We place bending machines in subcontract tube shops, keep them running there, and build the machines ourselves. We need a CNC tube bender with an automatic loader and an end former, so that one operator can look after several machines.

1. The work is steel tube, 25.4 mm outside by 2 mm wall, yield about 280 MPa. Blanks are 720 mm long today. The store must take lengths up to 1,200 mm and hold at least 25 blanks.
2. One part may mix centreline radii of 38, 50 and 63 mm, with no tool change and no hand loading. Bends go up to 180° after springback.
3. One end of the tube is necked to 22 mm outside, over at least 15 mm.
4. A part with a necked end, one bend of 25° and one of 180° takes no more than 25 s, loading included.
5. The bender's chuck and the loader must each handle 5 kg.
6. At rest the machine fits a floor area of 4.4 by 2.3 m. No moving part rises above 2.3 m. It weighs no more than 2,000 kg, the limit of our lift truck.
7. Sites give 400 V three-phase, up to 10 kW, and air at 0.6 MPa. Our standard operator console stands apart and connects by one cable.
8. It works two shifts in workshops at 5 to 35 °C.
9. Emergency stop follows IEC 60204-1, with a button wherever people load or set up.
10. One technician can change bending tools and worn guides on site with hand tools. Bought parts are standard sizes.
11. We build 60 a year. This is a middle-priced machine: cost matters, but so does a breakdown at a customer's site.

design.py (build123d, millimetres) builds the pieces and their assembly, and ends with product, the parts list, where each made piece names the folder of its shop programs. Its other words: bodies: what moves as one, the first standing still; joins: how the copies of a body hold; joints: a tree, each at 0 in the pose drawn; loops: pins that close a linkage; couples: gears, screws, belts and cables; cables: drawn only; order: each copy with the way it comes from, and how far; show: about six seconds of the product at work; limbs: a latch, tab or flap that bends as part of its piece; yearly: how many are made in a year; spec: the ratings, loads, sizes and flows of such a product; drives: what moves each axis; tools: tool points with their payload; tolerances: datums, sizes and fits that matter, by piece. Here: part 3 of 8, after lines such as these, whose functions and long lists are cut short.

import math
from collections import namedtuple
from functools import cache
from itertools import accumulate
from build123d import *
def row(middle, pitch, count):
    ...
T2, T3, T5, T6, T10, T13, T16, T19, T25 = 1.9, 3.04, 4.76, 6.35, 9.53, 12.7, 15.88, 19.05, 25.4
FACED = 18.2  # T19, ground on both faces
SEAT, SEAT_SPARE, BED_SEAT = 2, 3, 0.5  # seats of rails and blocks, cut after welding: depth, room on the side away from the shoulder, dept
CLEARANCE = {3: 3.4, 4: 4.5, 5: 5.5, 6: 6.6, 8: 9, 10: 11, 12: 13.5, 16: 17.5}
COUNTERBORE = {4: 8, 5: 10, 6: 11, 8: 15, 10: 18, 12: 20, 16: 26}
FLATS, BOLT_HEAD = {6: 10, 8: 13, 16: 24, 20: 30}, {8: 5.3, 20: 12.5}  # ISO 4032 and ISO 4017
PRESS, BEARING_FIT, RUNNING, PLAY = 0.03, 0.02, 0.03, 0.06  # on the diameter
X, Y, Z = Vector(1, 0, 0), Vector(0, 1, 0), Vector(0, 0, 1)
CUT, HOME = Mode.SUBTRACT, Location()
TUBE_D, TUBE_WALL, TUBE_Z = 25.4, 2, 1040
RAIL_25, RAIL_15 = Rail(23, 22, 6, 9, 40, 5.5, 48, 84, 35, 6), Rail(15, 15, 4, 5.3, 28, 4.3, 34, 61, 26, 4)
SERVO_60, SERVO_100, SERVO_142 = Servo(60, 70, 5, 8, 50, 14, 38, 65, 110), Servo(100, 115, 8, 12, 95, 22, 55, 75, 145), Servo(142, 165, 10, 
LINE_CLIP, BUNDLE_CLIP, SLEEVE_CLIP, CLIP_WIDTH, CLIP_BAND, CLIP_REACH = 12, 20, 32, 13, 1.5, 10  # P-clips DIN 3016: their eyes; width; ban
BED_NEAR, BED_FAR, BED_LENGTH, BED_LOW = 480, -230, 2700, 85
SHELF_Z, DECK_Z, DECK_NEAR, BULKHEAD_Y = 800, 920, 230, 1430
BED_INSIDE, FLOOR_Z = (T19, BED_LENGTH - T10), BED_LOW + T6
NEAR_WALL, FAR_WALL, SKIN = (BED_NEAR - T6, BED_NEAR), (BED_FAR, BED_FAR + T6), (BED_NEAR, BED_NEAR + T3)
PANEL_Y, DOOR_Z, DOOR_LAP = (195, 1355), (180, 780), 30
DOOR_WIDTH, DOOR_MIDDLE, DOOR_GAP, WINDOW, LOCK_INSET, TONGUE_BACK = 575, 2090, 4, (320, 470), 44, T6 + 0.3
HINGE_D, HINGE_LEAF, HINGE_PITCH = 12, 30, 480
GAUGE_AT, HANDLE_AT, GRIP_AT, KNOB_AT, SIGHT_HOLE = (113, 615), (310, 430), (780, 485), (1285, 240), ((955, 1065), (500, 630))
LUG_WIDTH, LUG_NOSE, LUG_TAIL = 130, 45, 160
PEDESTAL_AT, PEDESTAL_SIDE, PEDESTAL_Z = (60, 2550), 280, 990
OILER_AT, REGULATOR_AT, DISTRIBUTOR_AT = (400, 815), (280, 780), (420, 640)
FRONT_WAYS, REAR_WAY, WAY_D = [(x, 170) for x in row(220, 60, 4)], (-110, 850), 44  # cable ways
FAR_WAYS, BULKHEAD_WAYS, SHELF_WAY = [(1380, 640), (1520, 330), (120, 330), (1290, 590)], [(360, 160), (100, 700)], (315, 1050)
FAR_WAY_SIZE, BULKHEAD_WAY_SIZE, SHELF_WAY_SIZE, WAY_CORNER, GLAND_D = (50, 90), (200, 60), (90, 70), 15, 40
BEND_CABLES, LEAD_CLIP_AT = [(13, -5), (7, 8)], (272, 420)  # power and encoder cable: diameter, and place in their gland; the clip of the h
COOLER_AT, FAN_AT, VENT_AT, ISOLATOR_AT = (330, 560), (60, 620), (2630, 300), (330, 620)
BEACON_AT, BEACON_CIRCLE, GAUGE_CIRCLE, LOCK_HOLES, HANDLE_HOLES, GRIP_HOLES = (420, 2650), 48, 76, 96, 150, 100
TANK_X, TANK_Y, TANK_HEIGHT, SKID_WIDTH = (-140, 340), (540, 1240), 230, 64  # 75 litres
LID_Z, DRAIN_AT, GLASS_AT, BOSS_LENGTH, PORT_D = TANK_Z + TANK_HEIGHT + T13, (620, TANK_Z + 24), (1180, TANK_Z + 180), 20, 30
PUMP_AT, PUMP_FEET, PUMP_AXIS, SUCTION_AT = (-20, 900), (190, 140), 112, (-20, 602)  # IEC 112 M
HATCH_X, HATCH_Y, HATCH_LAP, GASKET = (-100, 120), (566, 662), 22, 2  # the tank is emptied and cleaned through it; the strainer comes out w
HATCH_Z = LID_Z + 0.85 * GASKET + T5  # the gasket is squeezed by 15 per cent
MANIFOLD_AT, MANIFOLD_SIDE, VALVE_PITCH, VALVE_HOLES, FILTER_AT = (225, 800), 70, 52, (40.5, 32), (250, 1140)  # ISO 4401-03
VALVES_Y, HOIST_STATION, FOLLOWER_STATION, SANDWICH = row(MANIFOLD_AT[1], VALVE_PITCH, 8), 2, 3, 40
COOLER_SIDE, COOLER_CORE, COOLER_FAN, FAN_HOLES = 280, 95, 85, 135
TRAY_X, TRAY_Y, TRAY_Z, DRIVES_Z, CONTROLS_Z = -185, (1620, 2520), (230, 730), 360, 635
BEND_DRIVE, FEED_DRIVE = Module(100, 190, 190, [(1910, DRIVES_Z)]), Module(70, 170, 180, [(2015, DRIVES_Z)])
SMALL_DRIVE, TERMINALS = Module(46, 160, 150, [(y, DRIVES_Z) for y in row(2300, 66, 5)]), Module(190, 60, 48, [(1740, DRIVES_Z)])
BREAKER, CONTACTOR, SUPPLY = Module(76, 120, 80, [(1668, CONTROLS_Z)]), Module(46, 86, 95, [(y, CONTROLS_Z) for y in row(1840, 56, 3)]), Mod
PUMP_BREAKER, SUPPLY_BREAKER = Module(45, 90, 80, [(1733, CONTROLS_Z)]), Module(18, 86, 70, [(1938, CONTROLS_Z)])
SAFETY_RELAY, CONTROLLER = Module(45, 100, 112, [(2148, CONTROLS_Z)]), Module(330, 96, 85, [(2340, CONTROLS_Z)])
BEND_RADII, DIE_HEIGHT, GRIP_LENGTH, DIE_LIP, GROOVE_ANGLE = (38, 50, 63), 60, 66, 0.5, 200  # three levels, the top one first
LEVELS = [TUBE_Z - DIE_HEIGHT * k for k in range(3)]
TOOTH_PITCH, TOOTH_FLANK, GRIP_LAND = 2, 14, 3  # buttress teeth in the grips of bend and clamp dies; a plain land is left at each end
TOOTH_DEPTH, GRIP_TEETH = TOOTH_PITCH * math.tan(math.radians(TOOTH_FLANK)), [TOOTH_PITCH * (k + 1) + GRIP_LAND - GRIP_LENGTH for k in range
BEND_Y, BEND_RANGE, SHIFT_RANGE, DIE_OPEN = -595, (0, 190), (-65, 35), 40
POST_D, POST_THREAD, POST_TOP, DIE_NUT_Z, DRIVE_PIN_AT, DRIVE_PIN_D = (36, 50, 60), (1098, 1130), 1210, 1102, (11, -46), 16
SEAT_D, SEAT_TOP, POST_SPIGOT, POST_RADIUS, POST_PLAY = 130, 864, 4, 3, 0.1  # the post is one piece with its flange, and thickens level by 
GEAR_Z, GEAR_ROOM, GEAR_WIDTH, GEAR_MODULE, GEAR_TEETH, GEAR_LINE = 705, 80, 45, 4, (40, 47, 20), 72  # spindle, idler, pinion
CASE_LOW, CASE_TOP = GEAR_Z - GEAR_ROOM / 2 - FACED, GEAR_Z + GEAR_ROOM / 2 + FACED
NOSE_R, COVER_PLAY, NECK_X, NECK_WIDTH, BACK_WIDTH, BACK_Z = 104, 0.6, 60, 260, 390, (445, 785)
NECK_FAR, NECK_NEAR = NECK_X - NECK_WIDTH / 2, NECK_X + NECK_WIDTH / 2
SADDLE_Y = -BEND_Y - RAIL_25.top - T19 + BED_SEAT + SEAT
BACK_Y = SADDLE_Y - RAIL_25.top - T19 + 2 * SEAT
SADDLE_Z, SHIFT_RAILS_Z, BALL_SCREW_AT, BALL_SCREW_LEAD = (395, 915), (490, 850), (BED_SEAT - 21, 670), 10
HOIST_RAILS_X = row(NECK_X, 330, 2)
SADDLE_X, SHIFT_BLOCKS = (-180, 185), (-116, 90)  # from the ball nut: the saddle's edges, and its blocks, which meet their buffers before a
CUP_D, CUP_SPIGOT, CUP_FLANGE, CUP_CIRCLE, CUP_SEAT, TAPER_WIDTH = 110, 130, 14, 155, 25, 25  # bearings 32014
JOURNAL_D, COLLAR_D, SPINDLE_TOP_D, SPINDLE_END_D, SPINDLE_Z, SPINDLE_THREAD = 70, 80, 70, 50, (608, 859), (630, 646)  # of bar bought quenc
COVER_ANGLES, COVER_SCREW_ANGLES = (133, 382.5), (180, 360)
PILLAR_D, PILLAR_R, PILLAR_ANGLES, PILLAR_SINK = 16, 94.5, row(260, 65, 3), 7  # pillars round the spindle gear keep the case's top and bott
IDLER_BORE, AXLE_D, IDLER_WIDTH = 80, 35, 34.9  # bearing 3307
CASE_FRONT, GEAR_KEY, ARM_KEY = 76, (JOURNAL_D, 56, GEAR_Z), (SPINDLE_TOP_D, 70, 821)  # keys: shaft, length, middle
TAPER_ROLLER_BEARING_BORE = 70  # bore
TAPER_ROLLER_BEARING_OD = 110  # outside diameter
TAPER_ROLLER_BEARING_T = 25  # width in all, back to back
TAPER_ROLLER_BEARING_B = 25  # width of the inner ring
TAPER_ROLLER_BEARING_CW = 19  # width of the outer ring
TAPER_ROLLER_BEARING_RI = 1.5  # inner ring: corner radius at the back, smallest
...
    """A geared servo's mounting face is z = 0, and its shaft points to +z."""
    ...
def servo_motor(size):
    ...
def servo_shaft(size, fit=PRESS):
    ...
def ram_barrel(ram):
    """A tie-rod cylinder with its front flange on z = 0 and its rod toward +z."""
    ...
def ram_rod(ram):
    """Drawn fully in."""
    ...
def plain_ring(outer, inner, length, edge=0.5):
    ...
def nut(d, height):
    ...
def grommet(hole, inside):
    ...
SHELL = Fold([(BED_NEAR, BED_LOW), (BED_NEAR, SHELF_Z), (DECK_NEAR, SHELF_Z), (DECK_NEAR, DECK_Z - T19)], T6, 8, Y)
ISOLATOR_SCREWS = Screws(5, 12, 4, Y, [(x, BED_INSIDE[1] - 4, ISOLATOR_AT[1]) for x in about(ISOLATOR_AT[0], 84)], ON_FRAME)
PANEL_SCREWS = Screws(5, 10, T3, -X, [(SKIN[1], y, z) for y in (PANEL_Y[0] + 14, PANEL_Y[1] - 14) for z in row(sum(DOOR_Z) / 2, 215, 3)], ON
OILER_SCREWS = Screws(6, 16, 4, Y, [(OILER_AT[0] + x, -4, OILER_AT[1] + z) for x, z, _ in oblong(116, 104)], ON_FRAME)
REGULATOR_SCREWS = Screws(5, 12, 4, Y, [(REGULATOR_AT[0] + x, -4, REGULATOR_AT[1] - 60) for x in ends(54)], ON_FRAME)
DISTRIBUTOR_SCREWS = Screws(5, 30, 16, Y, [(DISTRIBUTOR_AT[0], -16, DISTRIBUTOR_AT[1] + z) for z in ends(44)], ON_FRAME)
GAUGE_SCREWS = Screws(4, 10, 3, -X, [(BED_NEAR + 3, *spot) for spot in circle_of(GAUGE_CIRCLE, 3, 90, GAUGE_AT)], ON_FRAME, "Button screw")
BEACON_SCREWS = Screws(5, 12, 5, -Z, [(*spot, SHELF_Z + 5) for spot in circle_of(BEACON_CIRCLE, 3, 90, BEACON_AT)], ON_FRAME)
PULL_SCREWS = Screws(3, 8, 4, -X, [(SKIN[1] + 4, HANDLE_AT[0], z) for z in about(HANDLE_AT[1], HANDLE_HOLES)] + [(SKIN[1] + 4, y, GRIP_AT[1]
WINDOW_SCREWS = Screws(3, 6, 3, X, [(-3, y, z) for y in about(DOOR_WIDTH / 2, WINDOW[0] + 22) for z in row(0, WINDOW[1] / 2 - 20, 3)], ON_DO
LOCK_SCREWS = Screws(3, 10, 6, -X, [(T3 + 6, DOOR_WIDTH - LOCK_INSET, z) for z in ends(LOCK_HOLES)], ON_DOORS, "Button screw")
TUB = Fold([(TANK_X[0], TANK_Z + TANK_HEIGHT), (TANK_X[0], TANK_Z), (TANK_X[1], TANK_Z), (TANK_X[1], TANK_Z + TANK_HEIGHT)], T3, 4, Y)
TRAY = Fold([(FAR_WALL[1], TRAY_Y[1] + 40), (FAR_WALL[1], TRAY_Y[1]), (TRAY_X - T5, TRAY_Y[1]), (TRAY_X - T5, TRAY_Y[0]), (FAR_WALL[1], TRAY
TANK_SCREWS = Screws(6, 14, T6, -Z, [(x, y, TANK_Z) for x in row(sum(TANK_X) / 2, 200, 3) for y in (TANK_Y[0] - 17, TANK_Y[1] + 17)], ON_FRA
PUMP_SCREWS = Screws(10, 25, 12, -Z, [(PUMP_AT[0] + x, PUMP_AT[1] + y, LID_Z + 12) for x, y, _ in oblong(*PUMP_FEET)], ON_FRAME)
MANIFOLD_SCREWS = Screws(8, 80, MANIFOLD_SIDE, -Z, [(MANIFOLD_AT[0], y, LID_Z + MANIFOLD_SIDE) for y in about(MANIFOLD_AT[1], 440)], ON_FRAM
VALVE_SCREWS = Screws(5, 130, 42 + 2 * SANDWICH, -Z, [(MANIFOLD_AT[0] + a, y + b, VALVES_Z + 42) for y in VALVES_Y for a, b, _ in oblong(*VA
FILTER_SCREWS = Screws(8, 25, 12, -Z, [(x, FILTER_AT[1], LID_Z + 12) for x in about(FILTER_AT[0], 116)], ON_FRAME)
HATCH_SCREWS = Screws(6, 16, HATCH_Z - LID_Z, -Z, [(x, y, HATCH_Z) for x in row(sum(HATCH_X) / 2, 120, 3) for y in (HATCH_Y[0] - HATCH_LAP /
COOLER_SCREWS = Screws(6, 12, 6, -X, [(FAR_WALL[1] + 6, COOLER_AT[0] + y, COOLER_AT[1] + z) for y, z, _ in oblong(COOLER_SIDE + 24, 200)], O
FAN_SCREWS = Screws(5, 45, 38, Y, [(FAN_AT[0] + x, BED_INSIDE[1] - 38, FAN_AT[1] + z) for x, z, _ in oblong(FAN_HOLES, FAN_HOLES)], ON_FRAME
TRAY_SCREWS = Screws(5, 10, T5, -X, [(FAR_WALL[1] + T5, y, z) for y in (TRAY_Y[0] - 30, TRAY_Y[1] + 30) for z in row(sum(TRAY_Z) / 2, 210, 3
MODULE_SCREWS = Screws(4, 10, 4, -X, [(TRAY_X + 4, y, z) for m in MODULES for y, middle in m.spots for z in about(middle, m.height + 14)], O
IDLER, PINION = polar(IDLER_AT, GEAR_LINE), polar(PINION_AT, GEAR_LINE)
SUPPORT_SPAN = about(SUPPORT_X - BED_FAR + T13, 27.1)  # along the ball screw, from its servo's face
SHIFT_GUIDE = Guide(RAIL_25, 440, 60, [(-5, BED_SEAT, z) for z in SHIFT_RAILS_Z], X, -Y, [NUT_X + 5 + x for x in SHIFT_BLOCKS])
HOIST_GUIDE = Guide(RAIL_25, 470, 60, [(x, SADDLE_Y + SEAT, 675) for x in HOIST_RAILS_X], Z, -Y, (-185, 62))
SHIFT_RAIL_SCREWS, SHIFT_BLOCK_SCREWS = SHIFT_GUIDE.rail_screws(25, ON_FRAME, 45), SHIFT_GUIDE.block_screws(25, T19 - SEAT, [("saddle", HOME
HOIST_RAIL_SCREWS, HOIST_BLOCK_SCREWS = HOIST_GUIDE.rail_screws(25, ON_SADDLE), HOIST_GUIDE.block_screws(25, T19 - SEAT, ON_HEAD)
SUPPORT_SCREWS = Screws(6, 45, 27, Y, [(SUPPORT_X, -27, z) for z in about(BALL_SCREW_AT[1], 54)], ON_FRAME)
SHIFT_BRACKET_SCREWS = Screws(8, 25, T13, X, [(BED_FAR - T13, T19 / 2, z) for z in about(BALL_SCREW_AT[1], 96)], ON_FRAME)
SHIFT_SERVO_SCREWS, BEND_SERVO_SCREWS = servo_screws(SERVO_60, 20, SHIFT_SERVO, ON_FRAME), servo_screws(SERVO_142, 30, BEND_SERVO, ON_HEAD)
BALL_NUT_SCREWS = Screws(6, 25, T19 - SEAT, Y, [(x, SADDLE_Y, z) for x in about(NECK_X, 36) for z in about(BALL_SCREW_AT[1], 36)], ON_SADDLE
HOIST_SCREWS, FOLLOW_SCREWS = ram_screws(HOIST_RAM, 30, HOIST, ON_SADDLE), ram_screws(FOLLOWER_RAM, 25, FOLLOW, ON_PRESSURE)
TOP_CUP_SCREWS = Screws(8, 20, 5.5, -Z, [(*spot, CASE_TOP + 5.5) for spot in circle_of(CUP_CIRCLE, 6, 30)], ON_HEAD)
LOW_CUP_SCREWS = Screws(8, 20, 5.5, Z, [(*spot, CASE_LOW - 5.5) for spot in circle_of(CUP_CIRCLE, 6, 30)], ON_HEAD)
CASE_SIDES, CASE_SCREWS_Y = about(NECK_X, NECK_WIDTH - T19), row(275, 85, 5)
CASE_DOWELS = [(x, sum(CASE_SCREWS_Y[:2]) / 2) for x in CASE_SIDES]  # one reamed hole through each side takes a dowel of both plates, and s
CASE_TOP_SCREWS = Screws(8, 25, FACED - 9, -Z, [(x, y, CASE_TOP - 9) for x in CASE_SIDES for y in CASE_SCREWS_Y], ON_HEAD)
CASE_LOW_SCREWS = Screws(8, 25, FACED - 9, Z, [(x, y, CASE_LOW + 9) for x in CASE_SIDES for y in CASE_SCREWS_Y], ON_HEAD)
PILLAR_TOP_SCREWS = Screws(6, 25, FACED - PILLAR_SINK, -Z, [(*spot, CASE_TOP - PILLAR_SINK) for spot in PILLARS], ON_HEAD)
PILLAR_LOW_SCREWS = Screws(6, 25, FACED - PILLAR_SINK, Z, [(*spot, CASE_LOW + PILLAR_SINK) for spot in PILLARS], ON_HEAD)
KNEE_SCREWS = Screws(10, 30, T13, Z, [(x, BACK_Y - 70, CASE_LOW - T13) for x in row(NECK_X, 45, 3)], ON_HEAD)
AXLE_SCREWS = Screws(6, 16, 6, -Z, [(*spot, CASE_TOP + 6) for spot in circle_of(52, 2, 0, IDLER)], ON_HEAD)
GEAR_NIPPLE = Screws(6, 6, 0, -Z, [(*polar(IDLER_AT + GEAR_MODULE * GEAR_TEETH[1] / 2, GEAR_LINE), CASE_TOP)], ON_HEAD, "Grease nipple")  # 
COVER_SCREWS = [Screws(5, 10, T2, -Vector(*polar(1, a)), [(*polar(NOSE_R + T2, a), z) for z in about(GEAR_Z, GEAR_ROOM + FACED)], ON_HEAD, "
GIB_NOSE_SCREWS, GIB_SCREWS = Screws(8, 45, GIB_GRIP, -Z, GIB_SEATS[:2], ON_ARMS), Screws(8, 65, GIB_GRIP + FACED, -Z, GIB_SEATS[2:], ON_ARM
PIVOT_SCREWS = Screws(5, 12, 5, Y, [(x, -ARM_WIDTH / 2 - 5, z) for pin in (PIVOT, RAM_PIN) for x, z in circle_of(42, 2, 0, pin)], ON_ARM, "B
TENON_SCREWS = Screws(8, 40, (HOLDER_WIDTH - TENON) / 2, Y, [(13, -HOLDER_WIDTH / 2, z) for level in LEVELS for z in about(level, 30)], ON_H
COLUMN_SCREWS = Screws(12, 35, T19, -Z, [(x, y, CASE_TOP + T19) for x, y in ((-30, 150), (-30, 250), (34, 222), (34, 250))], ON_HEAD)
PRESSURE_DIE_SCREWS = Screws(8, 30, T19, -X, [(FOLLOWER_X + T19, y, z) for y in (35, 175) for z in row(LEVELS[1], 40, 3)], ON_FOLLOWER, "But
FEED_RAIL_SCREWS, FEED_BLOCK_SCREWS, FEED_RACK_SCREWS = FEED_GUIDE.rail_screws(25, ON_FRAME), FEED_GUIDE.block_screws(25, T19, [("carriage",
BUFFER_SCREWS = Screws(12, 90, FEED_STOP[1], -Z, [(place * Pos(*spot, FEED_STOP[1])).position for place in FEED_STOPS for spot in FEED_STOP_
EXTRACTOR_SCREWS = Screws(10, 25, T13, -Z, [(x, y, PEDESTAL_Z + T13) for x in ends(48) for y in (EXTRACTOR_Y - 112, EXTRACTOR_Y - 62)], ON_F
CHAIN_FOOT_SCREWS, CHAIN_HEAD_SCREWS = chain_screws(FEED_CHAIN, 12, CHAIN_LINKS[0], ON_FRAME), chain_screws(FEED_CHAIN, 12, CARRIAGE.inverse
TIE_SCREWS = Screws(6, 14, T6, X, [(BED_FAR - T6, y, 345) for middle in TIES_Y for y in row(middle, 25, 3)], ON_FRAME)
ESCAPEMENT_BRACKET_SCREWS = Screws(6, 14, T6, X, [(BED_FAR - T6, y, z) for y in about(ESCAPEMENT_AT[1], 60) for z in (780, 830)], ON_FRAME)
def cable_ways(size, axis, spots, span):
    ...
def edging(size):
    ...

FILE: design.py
def make_rear_plate():
    with BuildPart() as part:
        prism([(BED_FAR, BED_LOW), (BED_NEAR, BED_LOW), (BED_NEAR, SHELF_Z, 14), (DECK_NEAR, SHELF_Z, 8), (DECK_NEAR, DECK_Z), (BED_FAR, DECK_Z)], Y, (0, T10))
        slot(100, 12, Y, [(FAN_AT[0], z) for z in row(FAN_AT[1], 24, 5)], (0, T10))
        break_edges(part, T10)
        bore(WAY_D, Y, REAR_WAY, (0, T10))
        bore(22.5, Y, ISOLATOR_AT, (0, T10))
        bore(16, Y, RESET_AT, (0, T10))
        bore(5, Y, [(s.X, s.Z) for s in FAN_SCREWS.seats + ISOLATOR_SCREWS.seats], (0, T10))
    return part.part


def make_bed_floor():
    with BuildPart() as part:
        block((FAR_WALL[1], NEAR_WALL[0]), BED_INSIDE, (BED_LOW, FLOOR_Z))
        TANK_SCREWS.tap(T6)
    return part.part


def make_far_wall():
    with BuildPart() as part:
        block(FAR_WALL, BED_INSIDE, (BED_LOW, DECK_Z - T19))
        slot(220, 14, X, [(COOLER_AT[0], z) for z in row(COOLER_AT[1], 28, 8)], FAR_WALL)
        slot(70, 14, X, [(VENT_AT[0], z) for z in row(VENT_AT[1], 28, 8)], FAR_WALL)
        break_edges(part, T6)
        cable_ways(FAR_WAY_SIZE, X, FAR_WAYS, FAR_WALL)
        for pattern in (COOLER_SCREWS, TRAY_SCREWS, TIE_SCREWS, ESCAPEMENT_BRACKET_SCREWS):
            pattern.tap(T6)
    return part.part


def make_bed_shell():
    with BuildPart() as part:
        folded(SHELL, BED_INSIDE)
        for start, end in (PANEL_Y, *[about(y, DOOR_WIDTH) for y in about(DOOR_MIDDLE, DOOR_WIDTH + DOOR_GAP)]):
            prism(oblong((start + DOOR_LAP, end - DOOR_LAP), (DOOR_Z[0] + DOOR_LAP, DOOR_Z[1] - DOOR_LAP), 10), X, NEAR_WALL, CUT)
        break_edges(part, T6)
        bore(64, X, GAUGE_AT, NEAR_WALL)
        cable_ways(SHELF_WAY_SIZE, Z, [SHELF_WAY], (SHELF_Z - T6, SHELF_Z))
        bore(14, Z, BEACON_AT, (SHELF_Z - T6, SHELF_Z))
        for pattern in (PANEL_SCREWS, GAUGE_SCREWS, CHAIN_FOOT_SCREWS, BEACON_SCREWS):
            pattern.tap(T6)
    return part.part


def make_bulkhead():
    with BuildPart() as part:
        under, riser, top = SHELF_Z - T6, DECK_NEAR - T6, DECK_Z - T19  # parts oil from electrics
        prism([(FAR_WALL[1], FLOOR_Z), (NEAR_WALL[0], FLOOR_Z), (NEAR_WALL[0], under, 12), (riser, under), (riser, top), (FAR_WALL[1], top)], Y, (0, T6))
        cable_ways(BULKHEAD_WAY_SIZE, Y, BULKHEAD_WAYS, (0, T6))
    return part.part


def make_deck():
    with BuildPart() as part:
        block((BED_FAR, DECK_NEAR), BED_INSIDE, (DECK_Z - T19, DECK_Z))
        break_edges(part, T19)
        for span in DECK_WAYS:  # too long for the mill, so the seats of rails and rack are ground in the welded bed
            block(span, DECK_WAYS_Y, (DECK_Z - BED_SEAT, DECK_Z), CUT)
        for pattern in (FEED_RAIL_SCREWS, FEED_RACK_SCREWS, BUFFER_SCREWS):
            pattern.tap(T19)
    return part.part


def make_lifting_ear():
    with BuildPart() as part:
        prism([(0, 0), (125, 0), (125, 42, 4), (28, DECK_Z - SHELF_Z, 4), (0, DECK_Z - SHELF_Z)], X, (0, T10))
        bore(30, X, (32, 78), (0, T10))
    return part.part


def make_foot_lug():
    with BuildPart() as part:
        prism(oblong(LUG_WIDTH, (-LUG_NOSE, LUG_TAIL), 5), Z, (-T19, 0))
        bore(20, Z, (0, 0), (-T19, 0))
    return part.part


def make_lug_rib():
    with BuildPart() as part:
        prism([(0, 0), (0, 70), (-12, 70), (-92, 8), (-92, 0)], X, T10)
    return part.part


def make_pedestal_wall():
    with BuildPart() as part:
        half = PEDESTAL_SIDE / 2
        block((-half, half - T10), (-half, T10 - half), (0, PEDESTAL_Z - T13 - DECK_Z))
    return part.part


def make_pedestal_top():
    with BuildPart() as part:
        prism(oblong(about(PEDESTAL_AT[0], PEDESTAL_SIDE + 20), about(PEDESTAL_AT[1], PEDESTAL_SIDE + 20), 5), Z, (PEDESTAL_Z - T13, PEDESTAL_Z))
        break_edges(part, T13)
        EXTRACTOR_SCREWS.tap(T13)
    return part.part


def make_machine_foot():
    with BuildPart() as part:
        spun((0, 0), (150, 0, 3), (150, 28, 8), (96, 32), (84, 42), (20, 42), (20, 105, 1.5), (0, 105))
    return part.part


def make_foot_nut():
    return nut(20, 18)


def make_side_panel():
    with BuildPart() as part:
        prism(oblong(PANEL_Y, DOOR_Z, 4), X, SKIN)
        prism(oblong(*SIGHT_HOLE, 4), X, SKIN, CUT)
        break_edges(part, T3)
        prism(oblong(about(HANDLE_AT[0], 40), about(HANDLE_AT[1], 124), 4), X, SKIN, CUT)
        prism(oblong(about(GRIP_AT[0], 84), about(GRIP_AT[1], 54), 4), X, SKIN, CUT)
        bore(CLEARANCE[6], X, KNOB_AT, SKIN)
        PANEL_SCREWS.clear()
        PULL_SCREWS.tap(T3)
    return part.part


def make_recessed_handle():
    with BuildPart() as part:
        prism(oblong(56, 176, 14), Z, (0, 4))
        prism(oblong(39, 123, 5), Z, (-18, 0))
        prism(oblong(34, 118, 5), Z, (-16, 4), CUT)
        block((5, 17), 118, (0, 4))
        bore(CLEARANCE[3], Z, [(0, y) for y in ends(HANDLE_HOLES)], (0, 4))
    return part.part


def make_lifting_grip():
    with BuildPart() as part:
        prism(oblong(116, 76, 10), Z, (0, 4))
        prism(oblong(83, 53, 5), Z, (-18, 0))
        prism(oblong(78, 48, 5), Z, (-16, 4), CUT)
        block(80, (6, 26), (0, 9))
        bore(CLEARANCE[3], Z, [(x, 0) for x in ends(GRIP_HOLES)], (0, 4))
    return part.part


def make_panel_knob():
    with BuildPart() as part:
        spun((0, -10), (6, -10), (6, 0), (20, 0), (20, 8), (40, 12), (40, 22, 4), (0, 22))
    return part.part


def make_knob_nut():
    return nut(6, 5.2)


def make_door():
    with BuildPart() as part:
        prism(oblong((0, DOOR_WIDTH), DOOR_Z[1] - DOOR_Z[0], 4), X, (0, T3))
        prism(octagon(about(DOOR_WIDTH / 2, WINDOW[0]), WINDOW[1], 35), X, (0, T3), CUT)
        break_edges(part, T3)
        bore(19, X, (DOOR_WIDTH - LOCK_INSET, 0), (0, T3))
        WINDOW_SCREWS.tap(T3)
        LOCK_SCREWS.tap(T3)
    return part.part


def make_door_window():
    with BuildPart() as part:
        prism(oblong(about(DOOR_WIDTH / 2, WINDOW[0] + 44), WINDOW[1] + 30, 10), X, (-3, 0))
        WINDOW_SCREWS.clear()
    return part.part


def make_hinge_pin_leaf():
    with BuildPart() as part:
        spun((0, -HINGE_LEAF), (HINGE_D, -HINGE_LEAF, 2), (HINGE_D, 0), (6, 0), (6, 20, 1), (0, 20))
        block((-HINGE_D / 2 - T3, -1), HINGE_D + 2, (-HINGE_LEAF + 2, -1))
    return part.part


def make_hinge_socket_leaf():
    with BuildPart() as part:
        spun((6.1, 0), (HINGE_D, 0), (HINGE_D, HINGE_LEAF, 2), (0, HINGE_LEAF), (0, 21), (6.1, 21))
        block(HINGE_D, (4, 26), (1, HINGE_LEAF - 2))
    return part.part


def make_door_lock():
    with BuildPart() as part:
        prism(oblong(28, 116, 8), Z, (0, 6))
        rod(18.8, Z, (0, 0), (-T3 - TONGUE_BACK, 0))
        bore(10.1, Z, (0, 0), (-T3 - TONGUE_BACK, 6))
        bore(CLEARANCE[3], Z, [(0, y) for y in ends(LOCK_HOLES)], (0, 6))
    return part.part


def make_lock_handle():
    with BuildPart() as part:
        behind = -T3 - TONGUE_BACK
        rod(10, Z, (0, 0), (behind, 6.1))
        prism(oblong(14, (-38, 38), 5), Z, (6.1, 18))
        block(7, 7, (behind - 2.8, behind))  # the square turns the tongue
        bore(5, Z, (0, 0), (behind - 2.8, 0))
    return part.part


def make_lock_tongue():
    with BuildPart() as part:
        prism(oblong(18, (-10, LOCK_INSET - 10), 5), Z, (-T3, 0))  # a quarter turn brings it behind the middle post
        block(7.5, 7.5, (-T3, 0), CUT)
    return part.part


def make_pressure_gauge():
    with BuildPart() as part:
        spun((0, -45), (13, -45), (13, -28), (63, -28), (63, 0), (86, 0), (86, 3), (66, 3), (64, 8), (56, 8), (56, 4), (0, 4))
        block(2, (-6, 24), (4, 5))
        bore(CLEARANCE[4], Z, circle_of(GAUGE_CIRCLE, 3, 90), (0, 3))
    return part.part


def make_beacon_stem():
    with BuildPart() as part:
        spun((0, 0), (64, 0), (64, 5), (24, 5), (24, 120), (54, 132), (54, 225), (0, 225))
        bore(CLEARANCE[5], Z, circle_of(BEACON_CIRCLE, 3, 90), (0, 5))
    return part.part


def make_beacon_lens():
    with BuildPart() as part:
        spun((0, 225), (54, 225), (54, 315, 8), (0, 315))
    return part.part


def make_lubricator():
    with BuildPart() as part:
        prism(oblong(132, 122, 8), Y, (-4, 0))
        prism(oblong(96, (-82, -2), 18), Z, (-70, 62))
        rod(60, Z, (0, -42), (62, 74))
        slot(104, 24, Y, (0, 0), (-90, -80), 90, Mode.ADD)  # pump lever
        bore(CLEARANCE[6], Y, [(s.X - OILER_AT[0], s.Z - OILER_AT[1]) for s in OILER_SCREWS.seats], (-4, 0))
    return part.part


def make_air_regulator():
    with BuildPart() as part:
        block(70, (-4, 0), (-75, -45))
        block(36, (-44, 0), (-75, -40))
        prism(oblong(38, (-46, -6), 6), Z, (-40, 40))
        rod(16, Z, (0, -26), (40, 70))
        bore(CLEARANCE[5], Y, [(s.X - REGULATOR_AT[0], s.Z - REGULATOR_AT[1]) for s in REGULATOR_SCREWS.seats], (-4, 0))
    return part.part


def make_oil_distributor():
    with BuildPart() as part:
        prism(oblong(22, 62, 3), Y, (-16, 0))
        rod(9, X, [(-8, z) for z in ends(18)], (-22, 0))
        bore(CLEARANCE[5], Y, [(0, s.Z - DISTRIBUTOR_AT[1]) for s in DISTRIBUTOR_SCREWS.seats], (-16, 0))
    return part.part


def make_bulkhead_union():
    with BuildPart() as part:
        spun((6, -30), (13, -30), (13, -T19), (16, -T19), (16, 0), (18, 0), (18, 32, 1), (6, 32))
        hexagon(FLATS[16], (0, 10))
        bore(6, Z, (0, 0), (0, 10))
    return part.part


def make_grommet():
    return grommet(WAY_D, WAY_D - 6)


def gland(*ways):
    """ways: the diameter and place of each hole in its seal."""
    with BuildPart() as part:
        spun((0, -28), (GLAND_D, -28, 1), (GLAND_D, 0), (44, 0), (44, 34, 6), (0, 34))
        hexagon(46, (0, 8))
        for d, x in ways:
            bore(d, Z, (x, 0), (-28, 34))
    return part.part


def make_cable_gland():
    return gland((25, 0))


def make_twin_gland():
    return gland(*BEND_CABLES)


def p_clip(d):
    """Its tab lies on z = 0, with the screw at the origin; drawn shut, band and lining as one."""
    eye = (d / 2 + CLIP_REACH, d / 2 + CLIP_BAND)
    with BuildPart() as part:
        rod(d + 2 * CLIP_BAND, Y, eye, CLIP_WIDTH)
        block((0, eye[0]), CLIP_WIDTH, (0, CLIP_BAND))
        rod(CLIP_WIDTH, Z, (0, 0), (0, CLIP_BAND))
        bore(d, Y, eye, CLIP_WIDTH)
        bore(CLEARANCE[5], Z, (0, 0), (0, CLIP_BAND))
    return part.part


def make_line_clip():
    return p_clip(LINE_CLIP)


def make_bundle_clip():
    return p_clip(BUNDLE_CLIP)


def make_sleeve_clip():
    return p_clip(SLEEVE_CLIP)


def make_gland_nut():
    with BuildPart() as part:
        hexagon(48, (0, 7))
        bore(GLAND_D, Z, (0, 0), (0, 7))
    return part.part


def make_wall_edging():
    return edging(FAR_WAY_SIZE)


def make_bulkhead_edging():
    return edging(BULKHEAD_WAY_SIZE)


def make_shelf_edging():
    return edging(SHELF_WAY_SIZE)


def make_earth_stud():
    with BuildPart() as part:
        rod(6, Z, (0, 0), (0, 18))
        rod(20, Z, (0, 0), (0, 3))
        hexagon(FLATS[6], (3, 13))
    return part.part


def make_isolator():
    with BuildPart() as part:
        block(100, 40, (0, 4))
        block(66, 76, (0, 64))
        bore(CLEARANCE[5], Z, [(s.X - ISOLATOR_AT[0], 0) for s in ISOLATOR_SCREWS.seats], (0, 4))
    return part.part


def make_isolator_handle():
    with BuildPart() as part:
        rod(22, Z, (0, 0), (-T10, 0))
        prism(oblong(66, 66, 5), Z, (0, 8))
        slot(56, 14, Z, (0, 0), (8, 32), 90, Mode.ADD)
    return part.part


def make_reset_button():
    with BuildPart() as part:
        spun((0, -34), (13, -34), (13, -14), (16, -14), (16, 0), (22, 0), (22, 3, 1), (13, 3), (13, 6, 1), (0, 6))
    return part.part


def module(size):
    """A cabinet unit with its back on z = 0, two fixing ears, and a row of terminals at each end of its face."""
    with BuildPart() as part:
        block(size.width, size.height + 28, (0, 4))
        block(size.width, size.height, (0, size.depth - 14))
        block(size.width, size.height - 36, (0, size.depth))
        bore(CLEARANCE[4], Z, [(0, y) for y in ends(size.height + 14)], (0, 4))
    return part.part


def on_tray(size):
    return [at((TRAY_X, *spot), X) for spot in size.spots]


def port_plug():
    with BuildPart() as part:
        spun((0, -16), (16, -16, 1), (16, 0), (24, 0), (24, 2), (0, 2))
        hexagon(19, (2, 9))
    return part.part


def make_tank_tub():
    with BuildPart() as part:
        folded(TUB, (TANK_Y[0] + T3, TANK_Y[1] - T3))
        bore(14, X, [DRAIN_AT, GLASS_AT], (TANK_X[1] - T3, TANK_X[1]))
    return part.part


def make_tank_end():
    with BuildPart() as part:
        block(TANK_X, (0, T3), (0, TANK_HEIGHT))
    return part.part


def make_tank_skid():
    with BuildPart() as part:
        block(TANK_X[1] - TANK_X[0], SKID_WIDTH, (0, T6))
        bore(CLEARANCE[6], Z, [(s.X - sum(TANK_X) / 2, s.Y - TANK_Y[0]) for s in TANK_SCREWS.seats[::2]], (0, T6))
    return part.part


def make_tank_lid():
    with BuildPart() as part:
        block(TANK_X, TANK_Y, (LID_Z - T13, LID_Z))
        bore(70, Z, FILTER_AT, (LID_Z - T13, LID_Z))
        prism(oblong(HATCH_X, HATCH_Y, WAY_CORNER), Z, (LID_Z - T13, LID_Z), CUT)
        for pattern in (HATCH_SCREWS, PUMP_SCREWS, MANIFOLD_SCREWS, FILTER_SCREWS):
            pattern.tap(T13)
    return part.part


def hatch_plate(span):
    prism(oblong(*[(low - HATCH_LAP, high + HATCH_LAP) for low, high in (HATCH_X, HATCH_Y)], 8), Z, span)
    HATCH_SCREWS.clear()


def make_hatch_gasket():
    with BuildPart() as part:
        hatch_plate((LID_Z, LID_Z + GASKET))
        prism(oblong(HATCH_X, HATCH_Y, WAY_CORNER), Z, (LID_Z, LID_Z + GASKET), CUT)
    return part.part


def make_hatch_cover():
    with BuildPart() as part:
        hatch_plate((HATCH_Z - T5, HATCH_Z))
        bore(PORT_D, Z, SUCTION_AT, (HATCH_Z - T5, HATCH_Z))
    return part.part


def make_suction_strainer():
    with BuildPart() as part:
        spun((0, -220), (64, -220, 3), (64, -130, 3), (22, -130), (22, 15), (18, 15), (18, -130), (0, -130))
    return part.part


def make_suction_grommet():
    return grommet(PORT_D, 21.2)  # it grips the strainer's pipe of 22


def make_tank_boss():
    return plain_ring(32, 16, BOSS_LENGTH, 0)


def make_drain_plug():
    return port_plug()


def make_oil_level_glass():
    return port_plug()


def make_pump_unit():
    with BuildPart() as part:
        block(PUMP_FEET[0] + 34, PUMP_FEET[1] + 36, (0, 12))
        block(110, 160, (0, 60))
        rod(168, Y, (0, PUMP_AXIS), (-130, 150))
        rod(190, Y, (0, PUMP_AXIS), (150, 230))
        rod(120, Y, (0, PUMP_AXIS), (-220, -130))
        block(90, (-60, 40), (180, 232))
        bore(CLEARANCE[10], Z, [c[:2] for c in oblong(*PUMP_FEET)], (0, 12))
    return part.part


def make_manifold():
    with BuildPart() as part:
        block(MANIFOLD_SIDE, 466, (0, MANIFOLD_SIDE))
        rod(36, Y, (0, MANIFOLD_SIDE / 2), (0, 280))  # the dump valve's coil
        bore(CLEARANCE[8], Z, [(0, s.Y - MANIFOLD_AT[1]) for s in MANIFOLD_SCREWS.seats], (0, MANIFOLD_SIDE))
        bore(5, Z, [(s.X - MANIFOLD_AT[0], s.Y - MANIFOLD_AT[1]) for s in VALVE_SCREWS.seats], (MANIFOLD_SIDE - 11, MANIFOLD_SIDE))
    return part.part


def spool_valve():
    with BuildPart() as part:
        block(68, 46, (0, 42))
        rod(42, X, (0, 23), 200)
        block(26, 40, (42, 76))
        bore(CLEARANCE[5], Z, [c[:2] for c in oblong(*VALVE_HOLES)], (0, 46))
    return part.part


def sandwich_valve(adjusters):
    """adjusters: how far the locked setting screws reach along x."""
    with BuildPart() as part:
        block(90, 46, (0, SANDWICH))
        rod(22, X, (0, SANDWICH / 2), adjusters)
        bore(CLEARANCE[5], Z, [c[:2] for c in oblong(*VALVE_HOLES)], (0, SANDWICH))
    return part.part


def make_reducing_valve():
    return sandwich_valve((0, 110))


def make_throttle_valve():
    return sandwich_valve(160)


def make_solenoid_valve():
    return spool_valve()


def make_hoist_valve():
    return spool_valve()


def make_follower_valve():
    return spool_valve()


def make_return_filter():
    with BuildPart() as part:
        spun((0, -170), (68, -170), (68, 0), (90, 0), (90, 130, 6), (30, 130), (30, 170), (70, 170, 6), (70, 215, 10), (0, 215))
        slot(140, 60, Z, (0, 0), (0, 12), mode=Mode.ADD)
        bore(CLEARANCE[8], Z, [(s.X - FILTER_AT[0], 0) for s in FILTER_SCREWS.seats], (0, 12))
    return part.part


def make_oil_cooler():
    with BuildPart() as part:
        block(COOLER_SIDE + 46, 230, (0, 6))
        block(COOLER_SIDE, COOLER_SIDE, (0, COOLER_CORE))
        spun(*[(d, COOLER_CORE + z) for d, z in ((0, 0), (250, 0), (250, 55), (240, 55), (240, 15), (90, 15), (90, 70), (14, 70), (14, COOLER_FAN), (0, COOLER_FAN))])
        bore(CLEARANCE[6], Z, [(s.Y - COOLER_AT[0], s.Z - COOLER_AT[1]) for s in COOLER_SCREWS.seats], (0, 6))
    return part.part


def make_cabinet_fan():
    with BuildPart() as part:
        prism(oblong(150, 150, 6), Z, (0, 38))
        spun((55, 4), (140, 4), (140, 38), (55, 38), mode=CUT)
        bore(40, Z, circle_of(97, 6), (0, 4))
        bore(CLEARANCE[5], Z, [c[:2] for c in oblong(FAN_HOLES, FAN_HOLES)], (0, 38))
    return part.part


def make_control_tray():
    with BuildPart() as part:
        folded(TRAY, TRAY_Z)
        TRAY_SCREWS.clear()
        MODULE_SCREWS.tap(T5)
    return part.part


def make_bend_drive():
    return module(BEND_DRIVE)


def make_feed_drive():
    return module(FEED_DRIVE)


def make_small_drive():
    return module(SMALL_DRIVE)


def make_terminal_row():
    return module(TERMINALS)


def make_main_breaker():
    return module(BREAKER)


def make_pump_breaker():
    return module(PUMP_BREAKER)


def make_supply_breaker():
    return module(SUPPLY_BREAKER)


def make_contactor():
    return module(CONTACTOR)


def make_power_supply():
    return module(SUPPLY)


def make_safety_relay():
    return module(SAFETY_RELAY)


def make_motion_plc():
    return module(CONTROLLER)


def grip_teeth(x, tangent):
    """Serrates a straight groove along y that ends at the tangent; the teeth's square faces look toward -y, the way that they draw the tube."""
    crests = [(TUBE_D / 2 + deep, tangent + y) for y in GRIP_TEETH for deep in (TOOTH_DEPTH, 0)]
    with BuildSketch() as sketch:
        with Locations((x, 0)):
            Polygon((0, crests[0][1] - TOOTH_PITCH), (TUBE_D / 2, crests[0][1] - TOOTH_PITCH), *crests[:-1], (0, crests[-1][1]), align=None)
    revolve(sketch.sketch, Axis((x, 0, 0), Y), mode=CUT)


def bend_die(radius):
    """One piece with its straight grip; the groove runs on past a half turn for the springback."""
    rim, post = radius - DIE_LIP, POST_D[BEND_RADII.index(radius)]
    corner = (rim - 26, -GRIP_LENGTH)
    tangent = math.degrees(math.atan2(corner[1], corner[0]) - math.acos(rim / math.hypot(*corner)))
    with BuildPart() as part:
        with BuildSketch():
            with BuildLine():
                ThreePointArc((rim, 0), (0, rim), polar(rim, tangent))
                Polyline(polar(rim, tangent), corner, (rim, -GRIP_LENGTH), (rim, 0))
            make_face()
        extrude(amount=DIE_HEIGHT / 2, both=True)
        with BuildLine() as path:
            Line((radius, -GRIP_LENGTH - 1), (radius, 0))
            CenterArc((0, 0), radius, 0, GROOVE_ANGLE)
            PolarLine(polar(radius, GROOVE_ANGLE), 60, GROOVE_ANGLE + 90)
        with BuildSketch(Plane.XZ.offset(GRIP_LENGTH + 1)):
            with Locations((radius, 0)):
                Circle(TUBE_D / 2)
        sweep(path=path.line, mode=CUT)
        grip_teeth(radius, 0)
        bore(post, Z, (0, 0), DIE_HEIGHT)
        lead_ins(post, Z, (0, 0), DIE_HEIGHT, POST_RADIUS, [0])
        bore(DRIVE_PIN_D, Z, DRIVE_PIN_AT, DIE_HEIGHT)
    return part.part


def clamp_die(radius):
    """Its back lies on the holder's face at x = 0."""
    groove = radius + DIE_OPEN - HOLDER_X
    length = (-ARM_Y - GRIP_LENGTH, -ARM_Y - 1)
    with BuildPart() as part:
        block((groove + DIE_LIP, 0), length, DIE_HEIGHT - 1)
        block((0, TENON_DEPTH - 1), (-TENON / 2, TENON / 2 - 0.2), DIE_HEIGHT - 1)
        bore(TUBE_D, Y, (groove, 0), length)
        grip_teeth(groove, -ARM_Y)
        tapped(8, 17, [(TENON_SCREWS.seats[0].X, -TENON / 2, s.Z - LEVELS[0]) for s in TENON_SCREWS.seats[:2]], Y)
    return part.part


def pressure_die(radius, level):
    span = PRESSURE_DIE_Y[LEVELS.index(level)]
    with BuildPart() as part:
        block((radius + DIE_OPEN + DIE_LIP, FOLLOWER_X), span, about(level, DIE_HEIGHT - 1))
        bore(TUBE_D, Y, (radius + DIE_OPEN, level), span)
        PRESSURE_DIE_SCREWS.tap()
    return part.part

def case_plate(span):
    rod(2 * NOSE_R - COVER_PLAY, Z, (0, 0), span)
    block((NECK_FAR, NECK_NEAR), (FIXED_Y - ARM_WIDTH / 2, BACK_Y), span)
    bore(CUP_SPIGOT, Z, (0, 0), span)
    bore(AXLE_D, Z, IDLER, span)
    bore(DOWEL_D - PRESS, Z, CASE_DOWELS, span)
    for pattern in COVER_SCREWS:
        pattern.tap()


def arm_plate(part, length, span, spindle):
    with BuildSketch(Plane.XY.offset(span[0])) as sketch:
        with BuildLine():
            rear = polar(ARM_R, math.degrees(math.asin((ARM_WIDTH / 2 + ARM_Y) / ARM_R)), (0, -ARM_Y))
            ThreePointArc(rear, (-ARM_R, -ARM_Y), (0, -ARM_WIDTH / 2))
            Polyline((0, -ARM_WIDTH / 2), (length, -ARM_WIDTH / 2), (length, ARM_WIDTH / 2), rear)
        make_face()
    extrude(sketch.sketch, span[1] - span[0], dir=Z)
    break_edges(part, span[1] - span[0])
    bore(spindle, Z, (0, -ARM_Y), span)


def fork_way():
    prism(oblong((FORK_X[0] - DIE_OPEN - 4, FORK_X[1] + 4), FORK_WIDTH + 6, 4), Z, (ARM_UNDER, ARM_TOP), CUT)


def arm_side(root):
    """About its own middle plane; root: the corners at the spindle's end."""
    prism([*root, (340, ARM_LOW), (ARM_END - T13, ARM_LOW), (ARM_END - T13, ARM_UNDER)], Y, T19)
    bore(PIVOT_D, Y, [PIVOT, RAM_PIN], T19)
    bore(PIVOT_SCREWS.d, Y, [(s.X, s.Z) for s in PIVOT_SCREWS.seats], T19)
    bore(22, Y, LOW_PIN, T19)  # a drift reaches the cylinder's pin here
    tapped(8, 16, [(s.X, 0, ARM_UNDER) for s in GIB_SCREWS.seats[::2]], -Z)


def stay(top):
    with BuildPart() as part:
        prism(oblong(STAY_SIDE, STAY_SIDE, STAY_CORNER), Z, (0, top - ARM_TOP - T19))
        tapped(16, 24, [(0, 0, top - ARM_TOP - T19)], -Z)
    return part.part


def flanged_pin(d, length, flange, thick, holes, circle):
    with BuildPart() as part:
        spun((0, -length), (d, -length, 1), (d, 0), (flange, 0, 0.5), (flange, thick, 1), (0, thick))
        bore(CLEARANCE[holes], Z, circle_of(circle, 2), (0, thick))
    return part.part


def make_shift_rail():
    return profile_rail(SHIFT_GUIDE)


def make_shift_block():
    return rail_block(RAIL_25)


def make_shift_buffer():
    return rail_buffer(RAIL_25)


def make_shift_bracket():
    with BuildPart() as part:
        prism(oblong((-55, T19 + 4), about(BALL_SCREW_AT[1], 126), 5), X, (BED_FAR - T13, BED_FAR))
        bore(SERVO_60.pilot + 0.4, X, BALL_SCREW_AT, (BED_FAR - T13, BED_FAR))
        SHIFT_BRACKET_SCREWS.clear()
        SHIFT_SERVO_SCREWS.tap(T13)
    return part.part


def make_shift_gearbox():
    return servo_gearbox(SERVO_60)


def make_shift_motor():
    return servo_motor(SERVO_60)


def make_shift_shaft():
    return servo_shaft(SERVO_60)


def make_shift_coupling():
    with BuildPart() as part:
        rod(32, Z, (0, 0), (18, 62))
        keyed_bore(SERVO_60.shaft, (18, 40))
        bore(12, Z, (0, 0), (40, 62))
    return part.part


def make_ball_screw():
    with BuildPart() as part:
        spun((0, 42), (12, 42, 0.5), (12, 63), (15, 63, 0.5), (15, SUPPORT_SPAN[1]), (20, SUPPORT_SPAN[1]), (20, 350, 1), (0, 350))
    return part.part


def make_support_nut():
    with BuildPart() as part:
        hexagon(22, (0, 8))
        bore(15, Z, (0, 0), (0, 8))
    return part.part


def make_ball_nut():
    with BuildPart() as part:
        block(56, 52, (-17, RAIL_25.top - BED_SEAT + BALL_SCREW_AT[0]))
        bore(20.1, X, (0, 0), 56)
        bore(6, Z, [c[:2] for c in oblong(36, 36)], (10, 19))
    return part.part


def make_screw_support():
    with BuildPart() as part:
        block(27, (-34, 0), 70)
        bore(15.04, X, (BALL_SCREW_AT[0], 0), 27)
        bore(CLEARANCE[6], Y, [(0, s.Z - BALL_SCREW_AT[1]) for s in SUPPORT_SCREWS.seats], (-34, 0))
        bore(COUNTERBORE[6], Y, [(0, s.Z - BALL_SCREW_AT[1]) for s in SUPPORT_SCREWS.seats], (-34, -SUPPORT_SCREWS.grip))
    return part.part


def make_saddle():
    with BuildPart() as part:
        prism(oblong((NECK_X + SADDLE_X[0], NECK_X + SADDLE_X[1]), SADDLE_Z, 8), Y, (SADDLE_Y, SADDLE_Y + T19))
        bore(CLEARANCE[6], Y, [(s.X + BEND_RADII[0], s.Z) for s in SHIFT_BLOCK_SCREWS.seats], (SADDLE_Y, SADDLE_Y + T19))
        for x in HOIST_RAILS_X:
            block(seat_span(x, RAIL_25.width), (SADDLE_Y, SADDLE_Y + SEAT), SADDLE_Z, CUT)
        for span in (seat_span(SHIFT_RAILS_Z[0], RAIL_25.block_w), *[about(z, RAIL_25.block_w + 2 * SEAT_SPARE) for z in (BALL_SCREW_AT[1], SHIFT_RAILS_Z[1])]):
            block(about(NECK_X, BACK_WIDTH), (SADDLE_Y + T19 - SEAT, SADDLE_Y + T19), span, CUT)
        BALL_NUT_SCREWS.clear()
        HOIST_RAIL_SCREWS.tap(T19)
    return part.part


def make_saddle_ledge():
    with BuildPart() as part:
        block(about(NECK_X, 130), (BACK_Y - 32, SADDLE_Y), (SADDLE_Z[0], SADDLE_Z[0] + T19))
        bore(HOIST_RAM.rod + 4, Z, (NECK_X, BACK_Y + T19 / 2), (SADDLE_Z[0], SADDLE_Z[0] + T19))
        HOIST_SCREWS.tap(T19)
    return part.part


def make_hoist_rail():
    return profile_rail(HOIST_GUIDE)


def make_hoist_block():
    return rail_block(RAIL_25)


def make_hoist_cylinder():
    return ram_barrel(HOIST_RAM)


def make_hoist_rod():
    return ram_rod(HOIST_RAM)


def make_head_back():
    with BuildPart() as part:
        prism(oblong(about(NECK_X, BACK_WIDTH), BACK_Z, 8), Y, (BACK_Y, BACK_Y + T19))
        for span in (seat_span(HOIST_RAILS_X[0], RAIL_25.block_w), (HOIST_RAILS_X[1] - RAIL_25.block_w / 2 - SEAT_SPARE, NECK_X + BACK_WIDTH / 2)):
            block(span, (BACK_Y + T19 - SEAT, BACK_Y + T19), BACK_Z, CUT)
        HOIST_BLOCK_SCREWS.clear()
        tapped(HOIST_RAM.thread, 18, [(NECK_X, BACK_Y + T19 / 2, BACK_Z[0])], Z)
    return part.part


def make_case_top():
    with BuildPart() as part:
        ear = about(FIXED_Y, ARM_INSIDE - 1)
        case_plate((CASE_TOP - FACED, CASE_TOP))
        block((NECK_NEAR, EAR_DOWEL[0] + 24), ear, (CASE_TOP - FACED, CASE_TOP))
        for y, way in zip(ear, (Y, -Y)):
            reamed(DOWEL_D - PRESS, DOWEL_DEPTH, [(EAR_DOWEL[0], y, EAR_DOWEL[1])], way)
        COLUMN_SCREWS.tap(FACED)
        GEAR_NIPPLE.tap(FACED)
        TOP_CUP_SCREWS.tap(FACED)
        AXLE_SCREWS.tap(FACED)
        CASE_TOP_SCREWS.clear(9)
        PILLAR_TOP_SCREWS.clear(PILLAR_SINK)
    return part.part


def make_case_bottom():
    with BuildPart() as part:
        case_plate((CASE_LOW, CASE_LOW + FACED))
        bore(SERVO_142.pilot, Z, PINION, (CASE_LOW, CASE_LOW + FACED))
        LOW_CUP_SCREWS.tap(FACED)
        BEND_SERVO_SCREWS.tap(FACED)
        CASE_LOW_SCREWS.clear(9)
        PILLAR_LOW_SCREWS.clear(PILLAR_SINK)
        KNEE_SCREWS.tap(FACED)
    return part.part


def make_case_side():
    with BuildPart() as part:
        block(T19, (CASE_FRONT, BACK_Y), GEAR_ROOM)
        for way in (Z, -Z):
            tapped(8, 18, [Vector(0, y, 0) - way * (GEAR_ROOM / 2) for y in CASE_SCREWS_Y], way)
        bore(DOWEL_D - PRESS, Z, (0, CASE_DOWELS[0][1]), GEAR_ROOM)
    return part.part


def make_case_front():
    with BuildPart() as part:
        block((NOSE_R - 6, NECK_NEAR), (FIXED_Y - ARM_WIDTH / 2, CASE_FRONT), about(GEAR_Z, GEAR_ROOM))
    return part.part


def make_case_pillar():
    """Faced to the height of the case's sides."""
    with BuildPart() as part:
        spun((0, 0), (PILLAR_D, 0, 0.5), (PILLAR_D, GEAR_ROOM, 0.5), (0, GEAR_ROOM))
        for z, way in ((0, Z), (GEAR_ROOM, -Z)):
            tapped(PILLAR_TOP_SCREWS.d, 16, [(0, 0, z)], way)
    return part.part


def make_head_knee():
    with BuildPart() as part:
        prism([(0, 0), (-95, 0), (-95, -20), (-20, -175), (0, -175)], X, T19)
    return part.part


def make_knee_plate():
    with BuildPart() as part:
        block(about(NECK_X, 214), (BACK_Y - 100, BACK_Y), (CASE_LOW - T13, CASE_LOW))
        KNEE_SCREWS.clear()
    return part.part


def make_nose_cover():
    with BuildPart() as part:
        with BuildSketch(Plane.XZ.rotated((0, 0, COVER_ANGLES[0]))):
            with Locations((NOSE_R + T2 / 2, GEAR_Z)):
                Rectangle(T2, CASE_TOP - CASE_LOW)
        revolve(axis=Axis.Z, revolution_arc=COVER_ANGLES[1] - COVER_ANGLES[0])
        for pattern in COVER_SCREWS:
            pattern.drill(6, -1, T2 + 1)
    return part.part


def make_bearing_cartridge():
    with BuildPart() as part:
        spun((98, -CUP_SEAT - 5), (CUP_SPIGOT - PLAY, -CUP_SEAT - 5, 1), (CUP_SPIGOT - PLAY, 0), (180, 0, 0.5), (180, CUP_FLANGE, 1), (CUP_D - BEARING_FIT, CUP_FLANGE, 1), (CUP_D - BEARING_FIT, -CUP_SEAT), (98, -CUP_SEAT))
        with Locations(*[(*spot, CUP_FLANGE) for spot in circle_of(CUP_CIRCLE, 6, 30)]):
            CounterBoreHole(CLEARANCE[8] / 2, COUNTERBORE[8] / 2, CUP_FLANGE - TOP_CUP_SCREWS.grip)
    return part.part


def make_taper_roller_bearing_outer_ring():
    slope = math.tan(math.radians(TAPER_ROLLER_BEARING_ANGLE))
    with BuildPart() as ring:
        Cylinder(TAPER_ROLLER_BEARING_OD / 2, TAPER_ROLLER_BEARING_CW, align=(Align.CENTER, Align.CENTER, Align.MIN))
        fillet(ring.edges().filter_by(GeomType.CIRCLE).sort_by(Axis.Z)[0], TAPER_ROLLER_BEARING_RO)
        Cone(0.04 - TAPER_ROLLER_BEARING_APEX * slope, 0.04 + (TAPER_ROLLER_BEARING_CW - TAPER_ROLLER_BEARING_APEX) * slope, TAPER_ROLLER_BEARING_CW, align=(Align.CENTER, Align.CENTER, Align.MIN), mode=Mode.SUBTRACT)
    return ring.part


def make_taper_roller_bearing_inner_ring():
    half = math.radians(TAPER_ROLLER_BEARING_ANGLE - TAPER_ROLLER_BEARING_LEAN)  # the roller's own taper
    slope = math.tan(math.radians(TAPER_ROLLER_BEARING_LEAN) - half)
    long = 0.68 * TAPER_ROLLER_BEARING_B
    low, high = TAPER_ROLLER_BEARING_T - 0.87 * TAPER_ROLLER_BEARING_B, TAPER_ROLLER_BEARING_T - 0.19 * TAPER_ROLLER_BEARING_B  # the raceway lies between two ribs
    r_low, r_high = (low - TAPER_ROLLER_BEARING_APEX) * slope + 0.05, (high - TAPER_ROLLER_BEARING_APEX) * slope + 0.05
    cage = (TAPER_ROLLER_BEARING_BORE + TAPER_ROLLER_BEARING_OD) / 4 + 0.2 * TAPER_ROLLER_BEARING_ROLLER
    flare = 0.41 * TAPER_ROLLER_BEARING_B * math.tan(math.radians(TAPER_ROLLER_BEARING_LEAN))
    with BuildPart() as ring:
        with Locations((0, 0, (low + high) / 2)):
            Cone(cage - flare, cage + flare, 0.82 * TAPER_ROLLER_BEARING_B)
            Cone(cage - flare - 0.12 * TAPER_ROLLER_BEARING_ROLLER, cage + flare - 0.12 * TAPER_ROLLER_BEARING_ROLLER, 0.82 * TAPER_ROLLER_BEARING_B, mode=Mode.SUBTRACT)
        with Locations(*[Rot(0, 0, 360 * k / TAPER_ROLLER_BEARING_N) * Pos(0, 0, TAPER_ROLLER_BEARING_APEX) * Rot(0, TAPER_ROLLER_BEARING_LEAN, 0) * Pos(0, 0, TAPER_ROLLER_BEARING_S) for k in range(TAPER_ROLLER_BEARING_N)]):
            Cone((TAPER_ROLLER_BEARING_S - long / 2) * math.tan(half), (TAPER_ROLLER_BEARING_S + long / 2) * math.tan(half), long)
        with BuildSketch(Plane.XZ):
            Polygon((TAPER_ROLLER_BEARING_BORE / 2, TAPER_ROLLER_BEARING_T - TAPER_ROLLER_BEARING_B), (r_low + 0.12 * TAPER_ROLLER_BEARING_ROLLER, TAPER_ROLLER_BEARING_T - TAPER_ROLLER_BEARING_B), (r_low + 0.12 * TAPER_ROLLER_BEARING_ROLLER, low), (r_low, low), (r_high, high),
                    (r_high + 0.35 * TAPER_ROLLER_BEARING_ROLLER, high), (r_high + 0.35 * TAPER_ROLLER_BEARING_ROLLER, TAPER_ROLLER_BEARING_T), (TAPER_ROLLER_BEARING_BORE / 2, TAPER_ROLLER_BEARING_T), align=None)
        revolve(axis=Axis.Z)
        fillet(ring.edges().filter_by(GeomType.CIRCLE).group_by(Axis.Z)[-1].sort_by(SortBy.RADIUS)[0], TAPER_ROLLER_BEARING_RI)
    return ring.part


def make_spindle_seal():
    with BuildPart() as part:
        spun((COLLAR_D, 3), (86, 3), (86, 7), (104, 7), (104, 0), (CUP_D, 0), (CUP_D, 10), (COLLAR_D, 10))
    return part.part
